**Kick-off: shielded RJ45 plug for fitting on site**

Installers who wire offices and server rooms with screened cable want a shielded Cat5e RJ45 plug that they can fit themselves. Plan for 5 million a year, at a factory cost of 25 US cents or less.

The cable has a 5.5 to 6.5 mm jacket, eight 24 to 26 AWG wires up to 1.02 mm over the insulation, and a foil with drain wire that must be earthed to the jack's side springs. Installers keep their usual hand tool. In one squeeze its toothed punch stops 6.02 mm above the plug's underside, and its flat punch presses on the cable end. Before squeezing, they must see that the wires are in order and fully home.

The jack is IEC 60603-7, with an opening of 11.9 x 6.8 mm. That fixes:
- width 11.58 to 11.79 mm, length 23.11 mm at most
- eight contacts at 1.016 mm pitch, 6.02 ±0.13 mm high, met by jack springs at 13 to 24 degrees
- latch shoulders 6.1 mm wide overall, 5.89 ±0.13 mm behind the faces that meet the jack's stop, low down on either side
- a jack catch that begins 1.5 mm below the plug's underside
- a release lever 3.25 mm wide

Behind the jack the body may stand 9.5 mm high, so that the usual boots pass. Mass is 3 g at most, as we ship by air.

The latched plug must hold a 50 N pull, and the cable 89 N in the plug. It lasts 750 matings. One finger releases it with 5 N or less, and 10 N must not break it. Each contact carries 1.5 A, and neighbours withstand 1,000 V AC. It meets Cat5e to 100 MHz, works from -25 to +70 °C and is rated V-0.

We have die casting, injection moulding, turning, strip stamping, wire forming, overmoulding and automatic assembly in house. Suppliers do plating, etching, heat treatment, printing and toolmaking.

The designer's answer:

**What one squeeze has to do**

One closing of the tool must connect eight wires, grip the jacket and earth the foil. Afterwards three loads matter: 50 N on the latch, 89 N on the cable and 10 N from a careless finger. I also allow 10 N on the shield, because a hand pulls the plug out by its rear.

The length is shared out from the rear. The jacket has the first 10.8 mm, the wires spread into a row up to 15.8, and the contacts work above channels that end at 20.8.

**Wires as wide as their pitch**

Wires of 1.02 mm at 1.016 pitch leave no room for walls between them. Two levels of channels would allow walls. With 0.3 mm of plastic between 1.12 mm bores, the levels must lie about 1.0 mm apart, and that needs two lengths of contact. I keep one level: eight 1.12 mm channels that open into each other sideways.

A separate comb to hold the wires would ease threading, but it adds a piece to a 25-cent plug. Three rows of cells moulded into the body do the job instead. The first scoops each wire into its trough, the second holds the wires down with ribs from the roof, and the third funnels them into the channels. The installer watches this through the plastic.

**A body that is clear and also a spring**

The body must be transparent, V-0 and able to bend 750 times. Acrylic is clear but burns, and flame-retardant nylon hides the wires. Clear V-0 polycarbonate suits all three, though the bending must be tested.

**Blades that pierce once**

Each contact is a 0.35 mm phosphor bronze blade with a 0.5 mm high bar on top and a 2.0 mm long shank ending in three points. It is delivered 1.15 mm high, with its points 0.18 mm above the channel. The punch drives it down until the bar lands on its groove's floor at 5.52 mm, which puts the top at 6.02. The points then end about 0.15 mm below a 24 AWG core. Barbs bite 0.15 mm into each end of the slot and keep the blade from rising.

Shanks in one straight row would face each other over their full 2.0 mm and couple neighbouring wires. I set the shank 0.65 mm off the bar's middle and turn every second blade round. Facing shanks then overlap by only 0.7 mm, or 1.1 at the barbs, with one blade design. Faces of neighbouring blades lie 1.016 - 0.35 = 0.67 mm apart.

The cost aim settles the plating. Gold all over is about 21 mm² x 1.27 µm, or 0.5 mg a blade and 4 mg a plug. At some 100 dollars a gram that is 40 cents, more than the whole plug may cost. Only the contact edge gets gold, over nickel, which I estimate at 1 mg a plug with what spills onto the bar's sides.

Ribs between the blades stand 0.28 mm above them and steer the jack's springs. The grooves fall away at the front, by 0.3 mm over 0.6, to clear springs at 24 degrees.

**A screen that leaves the wires in view**

Metallising the body would hide the wires. A zinc casting with 0.5 mm walls would weigh about 560 mm² x 0.5 x 6.6 mg/mm³ = 1.8 g. The same area in 0.25 mm brass weighs 1.2 g. With the casting the plug comes to 3.3 g, over the limit.

So a nickel-plated brass shell wraps the bottom and sides. It closes over the rear top with a dovetail and leaves the rest of the top open. Its bottom folds round into the cable mouth as a tongue 5.5 mm long, which lies under the foil and drain wire. The body is let in, so the shell lies flush with the front rim at 11.68 mm.

**Gripping a 6.5 mm jacket under a 9.5 mm roof**

A round 6.5 mm mouth above the floor and tongue (1.86 mm), with a 1.0 mm roof and the shell, stands 9.6 mm high. That is too much. I press the jacket oval instead, into a chamber 8.9 mm wide and 4.3 high over the tongue. A 6.5 mm jacket squeezed to 4.3 spreads to about 7.8, and to 8.0 at the chamber's front, which is 3.8 high and 8.7 wide, so it fits, and the rear stands 8.3 mm high.

A ferrule round the jacket would need a die that closes all round, and the tool has only a flat punch. The clamp is therefore a wedge moulded in a window of the roof, on a hinge 0.4 mm thick and 7.4 wide. The punch breaks its thin webs and swings it 57 degrees. Its crest then snaps 0.18 mm under a ledge. The gap over the tongue closes to 2.6 mm, and the jacket presses the foil on the tongue.

A pull tries to swing the wedge open again. If the toe takes all 89 N, 1.9 mm below the hinge, the crest bears 89 x 1.9 / 2.6 = 65 N, and the squeezed jacket's own push comes on top.

**A latch that lets go before it strains**

The latch grows back from a nose under the front. Its shoulders reach 2.6 mm below the underside, so they catch by 1.1 mm. The leaf is 6.1 mm wide and 0.8 thick at its root. At 1.2 mm throughout it would fill more easily, but its thin stretches would be (1.2/0.8)³ = 3.4 times as stiff, and the estimated 2 N release would head for the 5 N limit. So only a short knee between the thin stretches is thick, at about 1.15 mm, and feeds them.

The shoulders meet the shell after 12.8 degrees. Their outer corners then stand 1.3 mm below the underside, 0.2 clear of the catch. Their faces are raked 0.3 mm, because the outer corners swing rearwards as the lever is pressed.

**Tools for five million**

- **Body:** injection moulded in a tool whose halves part 1.8 mm up, with one rear slide, and gated at the nose. The slide draws the chamber, guide, channels and latch gap, so these never widen towards the front. Draft is 0.6 degrees, though some faces, such as the channels and the latch's sides, have none yet.
- **Blades:** stamped on a side carrier, coined at the points and plated reel to reel.
- **Shell:** made in a progressive die with its two tabs left standing, then nickel plated.

No finished parts are bought, only resin, strip and plating.

**Putting it together**

1. Feed the body, contact side up.
2. Stitch in eight blades at the raised height, from two reels that run in from opposite ends.
3. Slide the shell on from the rear, between latch and body, up to the front rim.
4. Fold its tabs into the notches.

**Check against the brief**

- **Cost:** not costed. Gold takes some 10 of the 25 cents; material, plating and machine time have to be added up before tools are ordered.
- **Cable sizes:** met as drawn; 1.12 mm channels, and a chamber that takes 6.5 mm pressed oval. Pushing in a thick jacket takes some effort, which is to be tested.
- **One squeeze, wires in view:** the wires are in view; whether the usual tool snaps the wedge under its ledge is to be tested.
- **Foil earthed to the jack:** path provided; its resistance is to be tested.
- **Width, length, opening:** met; 11.68 mm wide (11.58 to 11.79), 22.65 long over nose and folded rear edge (23.11 at most), 6.6 high in the jack's 6.8.
- **Contacts:** met as drawn; 1.016 mm pitch, 6.02 high.
- **Latch:** met as drawn where the catch begins; shoulders 6.1 mm wide, 5.89 back at their inner edge and 5.85 where the catch begins, lever 3.25 wide. The raked outer corners are 5.59 back, outside ±0.13; whether IEC 60603-7 sets that limit for the whole face must be checked, and if it does, the rake must shrink.
- **Rear height:** met; 8.3 mm, or 8.4 over the open wedge, of 9.5.
- **Mass:** met; 2.7 g of 3, from the volumes.
- **50 N on the latch:** to be tested. The root carries 50 / (6.1 x 0.8) = 10 MPa directly, but bending raises the local strain to an estimated 3.4%.
- **89 N on the cable:** to be tested. The roof over the mouth is the weak spot, since the crest lifts it.
- **10 N on the shield:** to be tested; its two tabs press on their notches at about 10 / (2 x 0.7 x 0.25) = 29 MPa.
- **750 matings, 5 N release, 10 N press:** to be tested; the leaf's root works hardest in release. At 10 N the shoulders rest on the shell, and the lever behind them carries about 10 x 9.5 / (3.25 x 1.6² / 6) = 69 MPa, against a bending strength of some 90.
- **1.5 A:** to be tested. With the spring at the bar's far end, the blade itself has about 0.11 x (3.2 / 0.7 + 1.4 / 0.175) = 1.4 milliohm and loses 3 mW.
- **1,000 V AC:** to be tested across the 0.67 mm gap and the 0.5 mm between cut ends of 24 AWG cores.
- **100 MHz:** to be tested.
- **-25 to +70 °C:** to be tested, above all the latch when cold and the clamp's ledge, which may creep, when hot.
- **V-0:** the resin is a V-0 grade; its rating at places as thin as the 0.4 mm hinge and the 0.25 mm webs is to be tested.

The ribs between the blades, 0.46 mm wide at the foot, are among the hardest places to fill. They need a look at the first shots.

design.py (build123d, millimetres) builds the pieces and their assembly, and ends with product, the parts list, where each made piece names the folder of its shop programs. Its other words: bodies: what moves as one, the first standing still; joins: how the copies of a body hold; joints: a tree, each at 0 in the pose drawn; holds_by: the pair that keeps a setting, or hand, or load; stops: copies that meet at the end of a range; order: each copy with the way it comes from, and how far; show: about six seconds of the product at work; stands: false if it is held, hung or bolted down; set: formed after fitting; part_of: the larger machine; limbs: a latch, tab or flap that bends as part of its piece; yearly: how many are made in a year; spec: the ratings, loads, sizes and flows of such a product; tools: tool points with their payload.

FILE: design.py
"""Shielded Cat5e 8P8C (RJ45) crimp plug as it is sold: blades raised, jacket clamp open.

Housing and shell share one origin, the middle of the shell's lower rear edge; the contacts lie toward +x.
"""
from math import asin, atan2, copysign, cos, degrees, hypot, pi, radians, sin, tan

from build123d import *


# RJ45 face, IEC 60603-7
width, height = 11.68, 6.6
ways, pitch, crimped_top = 8, 1.016, 6.02
latch_w, lever_w = 6.1, 3.25
shoulder_back = 5.89  # behind the chin, the body's front beside the nose, which meets the jack's stop

# Shield shell
sheet, bend_r, corner_r = 0.25, 0.2, 0.2
outer_r = bend_r + sheet
shell_l, shell_h, band_l, panel_l = 21.1, 8.3, 2.7, 18.0
notch_h, front_wall_h, rear_wall_h = 1.8, height - outer_r, 7.4
tab_x, tab_w, tab_tip_y = 10.05, 1.3, 4.8
tab_play, shell_play = 0.1, 0.05
tab_reach, inner_w = width / 2 - tab_tip_y, width - 2 * sheet
dovetail_l, dovetail_head, dovetail_neck, dovetail_r, seam = 1.0, 1.5, 0.8, 0.25, 0.04
fold_w = 10.0
tongue_l, tongue_w = 5.5, 8.4  # lies under the cable's foil and drain wire

# Housing
draft_slope = tan(radians(0.6))
step_x, chin_x, length, nose_x = 8.0, 20.8, 21.6, 22.2
body_w, rear_h, parting_z = inner_w - 2 * shell_play, shell_h - sheet - shell_play, notch_h
edge_r, step_r, front_r, nose_chamfer = 0.3, 0.4, 0.6, 0.5
lead_in = 0.2  # for the shell, on the rear edges
recess_x, comb_x, groove_w = 15.6, 17.0, 0.56
comb_z, rib_lead = 6.3, 0.1  # the chamfered ribs stop just under the top face, so that they fill
lip_x, lip_drop = 21.0, 0.3  # the grooves fall away at the front, under jack springs at 13 to 24 degrees

# Jacket chamber, for screened cable of 5.5 to 6.5 pressed oval, and wire channels
mouth_w, mouth_flare, floor_z, roof_z, low_roof_z = 8.9, 0.3, 1.55, 6.15, 5.5
mouth_z, funnel_l, roof_end_x, low_roof_x = 7.3, 1.2, 6.3, 7.4
channel_d, channel_z, channel_end_x, channel_link = 1.12, 2.7, 20.8, 0.7  # for wires of 1.02
tongue_z = floor_z + tongue_l * draft_slope

# Wire guide: cross steps in roof and floor, then three rows of cells, each half a pitch off the last, then the channels
jacket_stop_x, sill_x, guide_x = 10.8, 11.6, 12.0
trough_x, cell_x, entry_x, channel_x = 13.2, 13.8, 15.0, 15.8
cell_w, cell_r = 0.76, 0.25
sill_z, guide_roof_z, cell_z, cell_h, cell_step = 1.85, 5.0, 4.7, 0.9, 0.04  # heights

# Jacket clamp: the crimp tool breaks its webs and folds it down once, and its crest locks under the window's ledge
window_x, ledge_x, window_end_x, window_w, shelf_x, shelf_z = 2.95, 3.4, 7.3, 8.4, 6.6, 7.3
wedge_w, toe_x, crest_z, hinge_x = 7.4, 3.65, 8.4, 5.8
hinge_l, hinge_t, crest_land = 1.0, 0.4, 0.35
crest_bite = 0.18  # the roof over the mouth springs back by this as the crest passes
web_x, web_l, web_t = 3.9, 0.6, 0.25
hinge_z = roof_z + hinge_t / 2
crest_r = hypot(hinge_x - ledge_x, hinge_t / 2) + crest_bite
crest_angle = degrees(asin((crest_z - hinge_z) / crest_r))

# Latch: a spring leaf from the nose, a ramp up to the shoulders, and a stiff finger lever
root_x, root_z, root_round, leaf_t = 20.9, -0.55, 0.4, 0.8
knee_x, waist_x = 18.5, 17.6  # the leaf's inner face steps here, so that a full wall feeds its thin parts
lever_t = 1.02  # the lever is a full wall thick, so that it fills
nose_z, leaf_x = root_z - leaf_t, 20.0  # the leaf slopes away from the nose's underside here
leaf_angle, lever_angle, ramp_x, rib_x, ramp_r = 16, 22.5, 17.1, 16.8, 2.0
shoulder_x, shoulder_z, shoulder_drop = chin_x - shoulder_back, -1.34, 2.6
shoulder_rake = 0.3  # the shoulders' outer corners swing in ahead of the jack's catch
lever_facets = [(15.7, 1.75), (12.2, 1.55), (8.9, 1.2), (5.4, lever_t)]  # x and depth
tip_x, tip_r = lever_facets[-1][0], 0.7
gap_relief = 0.03  # drafted channel in the underside, above the latch

# Contact blade
blade_x, blade_l, blade_t, blade_r, crimp_stroke = 19.0, 3.5, 0.35, 0.4, 1.15
bar_h, shank_l, blade_h = 0.5, 2.0, 3.8
shank_x = 0.65  # shanks stand front and rear by turns, for low crosstalk and for full walls between their slots
prongs, prong_l, point_r, crotch_r = 3, 0.75, 0.05, 0.1
bevel_l, bevel_land = 0.6, 0.05  # coined points, which pass on both sides of the conductor's core
barb, barb_z, barb_h, barb_bite, slot_play = 0.2, -2.3, 0.5, 0.15, 0.06  # the barbs cut into the plastic
prong_pitch, groove_z = shank_l / prongs, crimped_top - bar_h

contact_ys = [(i - (ways - 1) / 2) * pitch for i in range(ways)]
between_ys = [y + pitch / 2 for y in contact_ys[:-1]]


def lever_top(x):
    """Height of the lever's inner face."""
    return shoulder_z - (shoulder_x - x) * tan(radians(lever_angle))


def on_leaf(x):
    """A point of the leaf's outer face, on which the jack's catch rides."""
    return x, nose_z - (leaf_x - x) * tan(radians(leaf_angle))


def front_x(z):
    """Where the drafted front face lies at this height."""
    return length - (z - parting_z) * draft_slope


def about_hinge(r, angle):
    """A point of the clamp's side profile, behind and above its hinge."""
    return hinge_x - r * cos(radians(angle)), hinge_z + r * sin(radians(angle))


def both_sides(half):
    """An outline that is symmetric about its second axis, from one half."""
    return half + [(-u, *rest) for u, *rest in reversed(half) if u]


def corners_at(sketch, points):
    """The sketch's corners that lie at these points."""
    return [sketch.vertices().sort_by_distance((*point[:2], 0))[0] for point in points]


def drafted_slot(w, at_z, bottom):
    """Section of a slot in the top face, w wide at the height at_z."""
    return both_sides([(w / 2 + (z - at_z) * draft_slope, z) for z in (bottom, rear_h)])


def make_guide_row(ys, rear, front):
    """A row of cells in a ramp. Each runs level from rear (x, z) to its middle, and slopes from there to front."""
    run, rise = (front[0] - rear[0]) / 2, front[1] - rear[1]
    with BuildPart() as row:
        with BuildSketch(Plane.YZ.offset(rear[0] + run)) as cells:
            with Locations([(y, rear[1] + copysign(cell_h / 2, rise)) for y in ys]):
                RectangleRounded(cell_w, cell_h, cell_r)
        extrude(amount=-run)
        extrude(cells.sketch, amount=hypot(run, rise), dir=(run, 0, rise))
    return row.part


def make_cable_room():
    """Funnel mouth, jacket chamber, wire guide and eight blind wire channels, all opening to the rear."""
    link_low, link_high = channel_z - channel_link / 2, channel_z + channel_link / 2
    trough_z = sill_z + (trough_x - guide_x) * draft_slope
    ramp_end_z = link_high + (channel_end_x - channel_x) * draft_slope
    entry_z = cell_z + (ramp_end_z - cell_z) * (entry_x - cell_x) / (channel_x - cell_x)
    with BuildPart() as room:
        with BuildSketch(Plane.XZ):
            Polygon((0, floor_z - lead_in), *[(x, floor_z + x * draft_slope) for x in (mouth_flare, sill_x)],
                    (guide_x, sill_z), (trough_x, trough_z), (cell_x, link_low - (channel_end_x - cell_x) * draft_slope),
                    (channel_end_x, link_low), (channel_end_x, link_high), (channel_x, ramp_end_z), (cell_x, cell_z),
                    (sill_x, guide_roof_z), (jacket_stop_x, low_roof_z - (jacket_stop_x - low_roof_x) * draft_slope),
                    (low_roof_x, low_roof_z), (roof_end_x, roof_z), (funnel_l, roof_z + (roof_end_x - funnel_l) * draft_slope),
                    (0, mouth_z), align=None)
        extrude(amount=width / 2, both=True)
        with BuildSketch(Plane.XY.rotated((0, 0, -90))):
            Polygon(*both_sides([(mouth_w / 2 + mouth_flare, 0), (mouth_w / 2, mouth_flare),
                                 (mouth_w / 2 - cell_x * draft_slope, cell_x),
                                 (contact_ys[-1] + channel_link / 2, channel_x), (contact_ys[-1], channel_end_x)]), align=None)
        extrude(amount=shell_h, mode=Mode.INTERSECT)
        long_edges = [e for e in room.edges() if e.center().X < jacket_stop_x and abs(e.tangent_at(0).X) > 0.9]
        fillet(long_edges, edge_r)
        with BuildSketch(Plane.YZ.offset(trough_x)):
            with Locations([(y, channel_z) for y in contact_ys]):
                Circle(channel_d / 2)
        extrude(amount=channel_end_x - trough_x)
        # Cells in the floor scoop each wire into its trough
        add(make_guide_row(contact_ys, (trough_x, trough_z + cell_step), (cell_x, channel_z - channel_d / 2 + cell_step)))
        # Cells in the roof lie between the wires, so that their ribs hold each wire down in its trough
        add(make_guide_row(between_ys, (cell_x, cell_z - cell_step), (entry_x, entry_z - cell_step)))
        # The last row funnels each wire into its channel
        add(make_guide_row(contact_ys, (entry_x, entry_z - cell_step), (channel_x, channel_z + channel_d / 2 - cell_step)))
    return room.part


def make_latch_gap():
    """The room between latch and body, round at the latch's root."""
    root_top = (root_x, sheet + gap_relief)
    knee = (knee_x, root_z - (root_x - knee_x) * draft_slope)
    waist = (waist_x, shoulder_z + (waist_x - shoulder_x) * draft_slope)
    with BuildPart() as gap:
        with BuildSketch(Plane.XZ) as side:
            with BuildLine():
                Polyline(root_top, (0, root_top[1] + root_x * draft_slope), (0, lever_top(0)), (shoulder_x, shoulder_z),
                         waist, knee, (root_x, root_z))
                SagittaArc(root_top, (root_x, root_z), root_round)
            make_face()
            fillet(corners_at(side, [waist]), ramp_r)
        extrude(amount=latch_w / 2, both=True)
    return gap.part


def make_comb():
    """Seven ribs between the grooves, each with a lead-in along its top and at its front."""
    foot = (pitch - groove_w) / 2
    top = foot - (comb_z - groove_z) * draft_slope
    with BuildPart() as comb:
        with BuildSketch(Plane.YZ.offset(comb_x)):
            with Locations([(y, 0) for y in between_ys]):
                Polygon(*both_sides([(foot, groove_z), (top, comb_z - rib_lead), (top - rib_lead, comb_z)]), align=None)
        extrude(amount=length - comb_x)
        with BuildSketch(Plane.XZ) as side:
            front_top = (front_x(comb_z), comb_z)
            Polygon((comb_x, groove_z), (front_x(groove_z), groove_z), front_top, (comb_x, comb_z), align=None)
            fillet(corners_at(side, [front_top]), front_r)
        extrude(amount=width / 2, both=True, mode=Mode.INTERSECT)
    return comb.part


def make_housing():
    with BuildPart() as housing:
        # Body, drafted both ways from the parting line and let in for the shell
        with BuildSketch(Plane.YZ) as section:
            half = [(body_w / 2 - (parting_z - sheet) * draft_slope, sheet), (body_w / 2, parting_z),
                    (body_w / 2 - (rear_h - parting_z) * draft_slope, rear_h)]
            Polygon(*both_sides(half), align=None)
            fillet(corners_at(section, both_sides(half[::2])), edge_r)
        extrude(amount=shell_l)
        # Front rim, which shields the shell's leading edges
        with BuildSketch(Plane.YZ.offset(shell_l)) as rim:
            half = [(width / 2, parting_z), (width / 2 - (height - parting_z) * draft_slope, height)]
            Polygon(*both_sides(half), align=None)
            fillet(corners_at(rim, both_sides(half[1:])), outer_r)
        extrude(amount=nose_x - shell_l)
        # Side profile: set back below the front, stepped down from the rear section
        with BuildSketch(Plane.XZ) as side:
            front_top, step_top = (front_x(height), height), (step_x, rear_h)
            Polygon((0, sheet + lead_in), (sheet + lead_in, 0), (chin_x, 0), (chin_x, parting_z), (length, parting_z), front_top,
                    (step_x + (rear_h - height) * draft_slope, height), step_top, (lead_in, rear_h), (0, rear_h - lead_in),
                    align=None)
            fillet(corners_at(side, [front_top]), front_r)
            fillet(corners_at(side, [step_top]), step_r)
        extrude(amount=width, both=True, mode=Mode.INTERSECT)

        # Chamfered nose, spring leaf, ramp and locking shoulders
        with BuildSketch(Plane.XZ) as nose:
            leaf_ends = [on_leaf(ramp_x), on_leaf(leaf_x)]
            Polygon((shoulder_x, shoulder_z), (shoulder_x + shoulder_rake, -shoulder_drop), *leaf_ends,
                    (nose_x, nose_z), (nose_x, parting_z), (shoulder_x, parting_z), align=None)
            fillet(corners_at(nose, leaf_ends), ramp_r)
        extrude(amount=latch_w / 2, both=True)
        chamfer(housing.faces().sort_by(Axis.X)[-1].edges(), nose_chamfer)
        # Finger lever
        with BuildSketch(Plane.XZ) as lever:
            facets = [(x, lever_top(x) - depth) for x, depth in lever_facets]
            Polygon((tip_x, 0), *facets[::-1], on_leaf(rib_x), on_leaf(leaf_x), (leaf_x, 0), align=None)
            fillet(corners_at(lever, [on_leaf(rib_x)]), ramp_r)
            fillet(corners_at(lever, facets[-1:]), tip_r)
        extrude(amount=lever_w / 2, both=True)
        add(make_latch_gap(), mode=Mode.SUBTRACT)

        # Clamp window, with a sloping rear wall and a shelf at its front
        hinge_top, hinge_end_x = roof_z + hinge_t, hinge_x + hinge_l / 2
        with BuildSketch(Plane.XZ):
            Polygon((window_x, rear_h), (ledge_x, roof_z), (ledge_x, low_roof_z), (hinge_end_x, low_roof_z),
                    (hinge_end_x, hinge_top), (shelf_x, shelf_z), (window_end_x, shelf_z),
                    (window_end_x + (rear_h - shelf_z) * draft_slope, rear_h), align=None)
        extrude(amount=window_w / 2, both=True, mode=Mode.SUBTRACT)
        # Wedge on its hinge, and the break-away webs that feed and steady it
        with BuildSketch(Plane.XZ):
            Polygon((toe_x, low_roof_z), (hinge_end_x, low_roof_z), (hinge_end_x, hinge_top), (hinge_x - hinge_l / 2, hinge_top),
                    about_hinge(crest_r, crest_angle), about_hinge(crest_r, crest_angle - degrees(crest_land / crest_r)),
                    (toe_x, roof_z), align=None)
        extrude(amount=wedge_w / 2, both=True)
        with Locations((web_x, 0, roof_z)):
            Box(web_l, window_w, web_t, align=(Align.MIN, Align.CENTER, Align.MIN))
        add(make_cable_room(), mode=Mode.SUBTRACT)

        # Notches for the shell's tabs, deep enough to bend them past square
        with Locations((tab_x, 0, height)), GridLocations(0, width, 1, 2):
            Box(tab_w + 2 * tab_play, 2 * (tab_reach + tab_play), 2 * (sheet + tab_play), mode=Mode.SUBTRACT)

        # Recess for the jack's springs, and the comb that steers each onto its blade
        with BuildSketch(Plane.YZ.offset(recess_x)):
            Polygon(*drafted_slot((ways - 1) * pitch + groove_w, groove_z, groove_z), align=None)
        extrude(amount=length - recess_x, mode=Mode.SUBTRACT)
        add(make_comb())
        with BuildSketch(*[Plane.XZ.offset(y) for y in contact_ys]):
            Polygon((lip_x, groove_z), (length, groove_z - lip_drop), (length, groove_z), align=None)
        extrude(amount=groove_w / 2, both=True, mode=Mode.SUBTRACT)
        # Staggered slots: the barbs bite their end walls, and the crimped bars land on the grooves' floor
        for x, ys in ((blade_x + shank_x, contact_ys[::2]), (blade_x - shank_x, contact_ys[1::2])):
            with BuildSketch(Plane.YZ.offset(x)):
                with Locations([(y, 0) for y in ys]):
                    Polygon(*drafted_slot(blade_t + slot_play, channel_z, channel_z), align=None)
            extrude(amount=shank_l / 2 + barb - barb_bite, both=True, mode=Mode.SUBTRACT)
    return housing.part


def blade_outline():
    """Corners (x, y, radius) below the middle of the contact edge: the bar, and off its middle the barbed shank and prongs."""
    side, crotch_y = shank_l / 2, prong_l - blade_h
    teeth = [(side - i * prong_pitch / 2, *((-blade_h, point_r) if i % 2 else (crotch_y, crotch_r)))
             for i in range(1, prongs + 1)]
    shank = both_sides([(side, -bar_h, 0), (side, barb_z, 0), (side + barb, barb_z, 0), (side, barb_z - barb_h, 0),
                        (side, crotch_y, 0), *teeth])
    bar = both_sides([(blade_l / 2, 0, blade_r), (blade_l / 2, -bar_h, 0)])
    return [*bar[:2], *[(shank_x + x, y, r) for x, y, r in shank], *bar[2:]]


def make_bevel(i):
    """What is coined off the point of prong i; neighbours are bevelled on opposite faces."""
    section = [(-blade_h, bevel_land - blade_t / 2), (-blade_h, blade_t / 2), (bevel_l - blade_h, blade_t / 2)]
    with BuildPart() as bevel:
        with BuildSketch(Plane.YZ.offset(shank_x + (i - (prongs - 1) / 2) * prong_pitch)):
            Polygon(*[(y, (-1) ** i * z) for y, z in section], align=None)
        extrude(amount=prong_pitch / 2, both=True)
    return bevel.part


def make_contact_blade():
    outline = blade_outline()
    with BuildPart() as blade:
        with BuildSketch() as face:
            Polygon(*[corner[:2] for corner in outline], align=None)
            for corner in outline:
                if corner[2]:
                    fillet(corners_at(face, [corner]), corner[2])
        extrude(amount=blade_t / 2, both=True)
        add([make_bevel(i) for i in range(prongs)], mode=Mode.SUBTRACT)
    return blade.part


def seam_line():
    """Where the flaps meet on top (x, y), with the dovetail on the near flap."""
    mid = band_l / 2
    return [(0, 0), (mid - dovetail_neck / 2, 0), (mid - dovetail_head / 2, dovetail_l),
            (mid + dovetail_head / 2, dovetail_l), (mid + dovetail_neck / 2, 0), (band_l, 0)]


def tab_length():
    """Length of a tab above the wall, before it is folded."""
    return pi / 2 * (bend_r + sheet / 2) + tab_reach - outer_r


def make_shield_shell(tabs_folded=True):
    with BuildPart() as shell:
        # Bottom panel, walls and rear band
        with BuildSketch(Plane.YZ):
            with Locations((0, shell_h / 2)):
                RectangleRounded(width, shell_h, outer_r)
                RectangleRounded(inner_w, shell_h - 2 * sheet, bend_r, mode=Mode.SUBTRACT)
        extrude(amount=shell_l)
        with BuildSketch(Plane.XZ) as side:
            wall = [(panel_l, notch_h), (shell_l, notch_h), (shell_l, front_wall_h), (step_x, front_wall_h),
                    (step_x, rear_wall_h), (band_l, rear_wall_h)]
            Polygon((0, 0), (panel_l, 0), *wall, (band_l, shell_h), (0, shell_h), align=None)
            fillet(corners_at(side, wall), corner_r)
        extrude(amount=width, both=True, mode=Mode.INTERSECT)
        # Dovetail seam
        with BuildSketch(Plane.XY.offset(shell_h)):
            with BuildLine():
                FilletPolyline(*seam_line(), radius=dovetail_r)
                offset(amount=seam / 2, side=Side.BOTH)
            make_face()
        extrude(amount=-sheet, mode=Mode.SUBTRACT)
        # Tabs
        with BuildSketch(Plane.YZ.offset(tab_x)):
            if tabs_folded:
                with Locations((0, height / 2)):
                    RectangleRounded(width, height, outer_r)
                    RectangleRounded(inner_w, height - 2 * sheet, bend_r, mode=Mode.SUBTRACT)
                Rectangle(2 * tab_tip_y, 2 * height, mode=Mode.SUBTRACT)
            else:
                with Locations((0, front_wall_h)), GridLocations(width - sheet, 0, 2, 1):
                    Rectangle(sheet, tab_length(), align=(Align.CENTER, Align.MIN))
        extrude(amount=tab_w / 2, both=True)
        # Earthing tongue, folded round the housing's floor into the mouth
        with BuildPart():
            with BuildSketch(Plane.XZ):
                with Locations((tongue_l, (tongue_z + sheet) / 2)):
                    RectangleRounded(2 * (tongue_l + outer_r), tongue_z + sheet, outer_r)
                    RectangleRounded(2 * (tongue_l + bend_r), tongue_z - sheet, bend_r, mode=Mode.SUBTRACT)
                split(bisect_by=Plane.YZ.offset(tongue_l), keep=Keep.BOTTOM)
            extrude(amount=fold_w / 2, both=True)
            with BuildSketch(Plane.YZ):
                Polygon(*both_sides([(fold_w / 2, 0), (fold_w / 2, outer_r), (tongue_w / 2, tongue_z - bend_r),
                                     (tongue_w / 2, tongue_z + sheet)]), align=None)
            extrude(amount=tongue_l, both=True, mode=Mode.INTERSECT)
    return shell.part


lift = 6.0  # the lever's tip is the lowest point
raised_z = lift + crimped_top + crimp_stroke
pivot_z = root_z - leaf_t / 2
leaf_back, leaf_down = root_x - shoulder_x, pivot_z - shoulder_z
latch_swing = degrees(atan2(leaf_down, leaf_back) - asin(pivot_z / hypot(leaf_down, leaf_back)))  # to the shell
clamp_swing = crest_angle + degrees(atan2(hinge_t / 2, hinge_x - ledge_x))  # until the crest is under the ledge

if __name__ == "__main__":
    housing, shell, blade = make_housing(), make_shield_shell(), make_contact_blade()
    assembly = Compound(children=[
        Location((0, 0, lift)) * housing,  # Housing-1
        Location((0, 0, lift)) * shell,  # Shield shell-1
        *[Location((blade_x, y, raised_z), (90, 180 * (i % 2), 0)) * blade for i, y in enumerate(contact_ys)],  # Contact blade
    ])

blades = {f"crimp {n}": f"Contact blade-{n}" for n in range(1, ways + 1)}

product = {
    "name": "Shielded Cat5e RJ45 modular plug",
    "yearly": 5000000,
    "part_of": "screened network cable",
    "stands": False,
    "pieces": {
        "Housing": {"folder": "housing", "material": "PC V0", "finish": "clear"},
        "Shield shell": {"folder": "shield_shell", "material": "brass C260", "finish": "nickel", "set": True},
        "Contact blade": {"folder": "contact_blade", "material": "phosphor bronze", "finish": "gold"},
    },
    "bodies": {"plug": ["Housing-1", "Shield shell-1"], **{copy: [copy] for copy in blades.values()}},
    # The shell is held by its two tabs, which are folded over the side walls into notches
    "joins": [["Shield shell-1", "Housing-1", "crimp"]],
    # The crimp tool drives all eight blades down together and only once; their barbs let none rise again
    "joints": [{"name": name, "type": "slide", "on": "plug", "moves": copy, "at": [blade_x, y, lift + crimped_top],
                "axis": [0, 0, -1], "range": [0, crimp_stroke], "holds_by": [copy, "Housing-1"]}
               for (name, copy), y in zip(blades.items(), contact_ys)],
    "limbs": [
        # The latch bends along its whole leaf, not about one line
        {"name": "latch", "of": "Housing-1", "box": [[0, -width / 2, -lift - 1], [root_x, width / 2, 0]],
         "at": [root_x, 0, lift + pivot_z], "axis": [0, 1, 0], "range": [0, latch_swing]},
        # The clamp is no spring: its webs break, its hinge takes a set, and its crest holds it down for good
        {"name": "jacket clamp", "of": "Housing-1",
         "box": [[(ledge_x + toe_x) / 2, -(wedge_w + window_w) / 4, low_roof_z],
                 [hinge_x, (wedge_w + window_w) / 4, crest_z + sheet]],
         "at": [hinge_x, 0, lift + hinge_z], "axis": [0, -1, 0], "range": [0, clamp_swing]},
    ],
    "stops": [*[{"joint": name, "at": crimp_stroke, "between": [copy, "Housing-1"]} for name, copy in blades.items()],
              {"joint": "latch", "at": latch_swing, "between": ["latch", "Shield shell-1"]}],
    "order": [
        {"put": ["Housing-1"]},
        {"put": list(blades.values()), "from": [0, 0, 1], "travel": 5},
        {"put": ["Shield shell-1"], "from": [-1, 0, 0], "travel": 22},
    ],
    "show": [
        {"move": {**{name: crimp_stroke for name in blades}, "jacket clamp": clamp_swing}, "seconds": 2},
        {"move": {"latch": latch_swing}, "seconds": 1.2},
        {"move": {"latch": 0}, "seconds": 0.6},
        {"move": {"latch": latch_swing}, "seconds": 1.2},
        {"move": {"latch": 0}, "seconds": 1},
    ],
    "spec": {
        "size": [nose_x + outer_r, width, None], "grams": 2.7,
        "mates": [["Housing-1", "RJ45 plug"]],
        "swap": {"pull": [-1, 0, 0], "grip": "Shield shell-1", "release": "latch", "tools": False},
        "loads": [{"joint": "latch", "newtons": 10}],
        "amps": {copy: 1.5 for copy in blades.values()},
    },
}
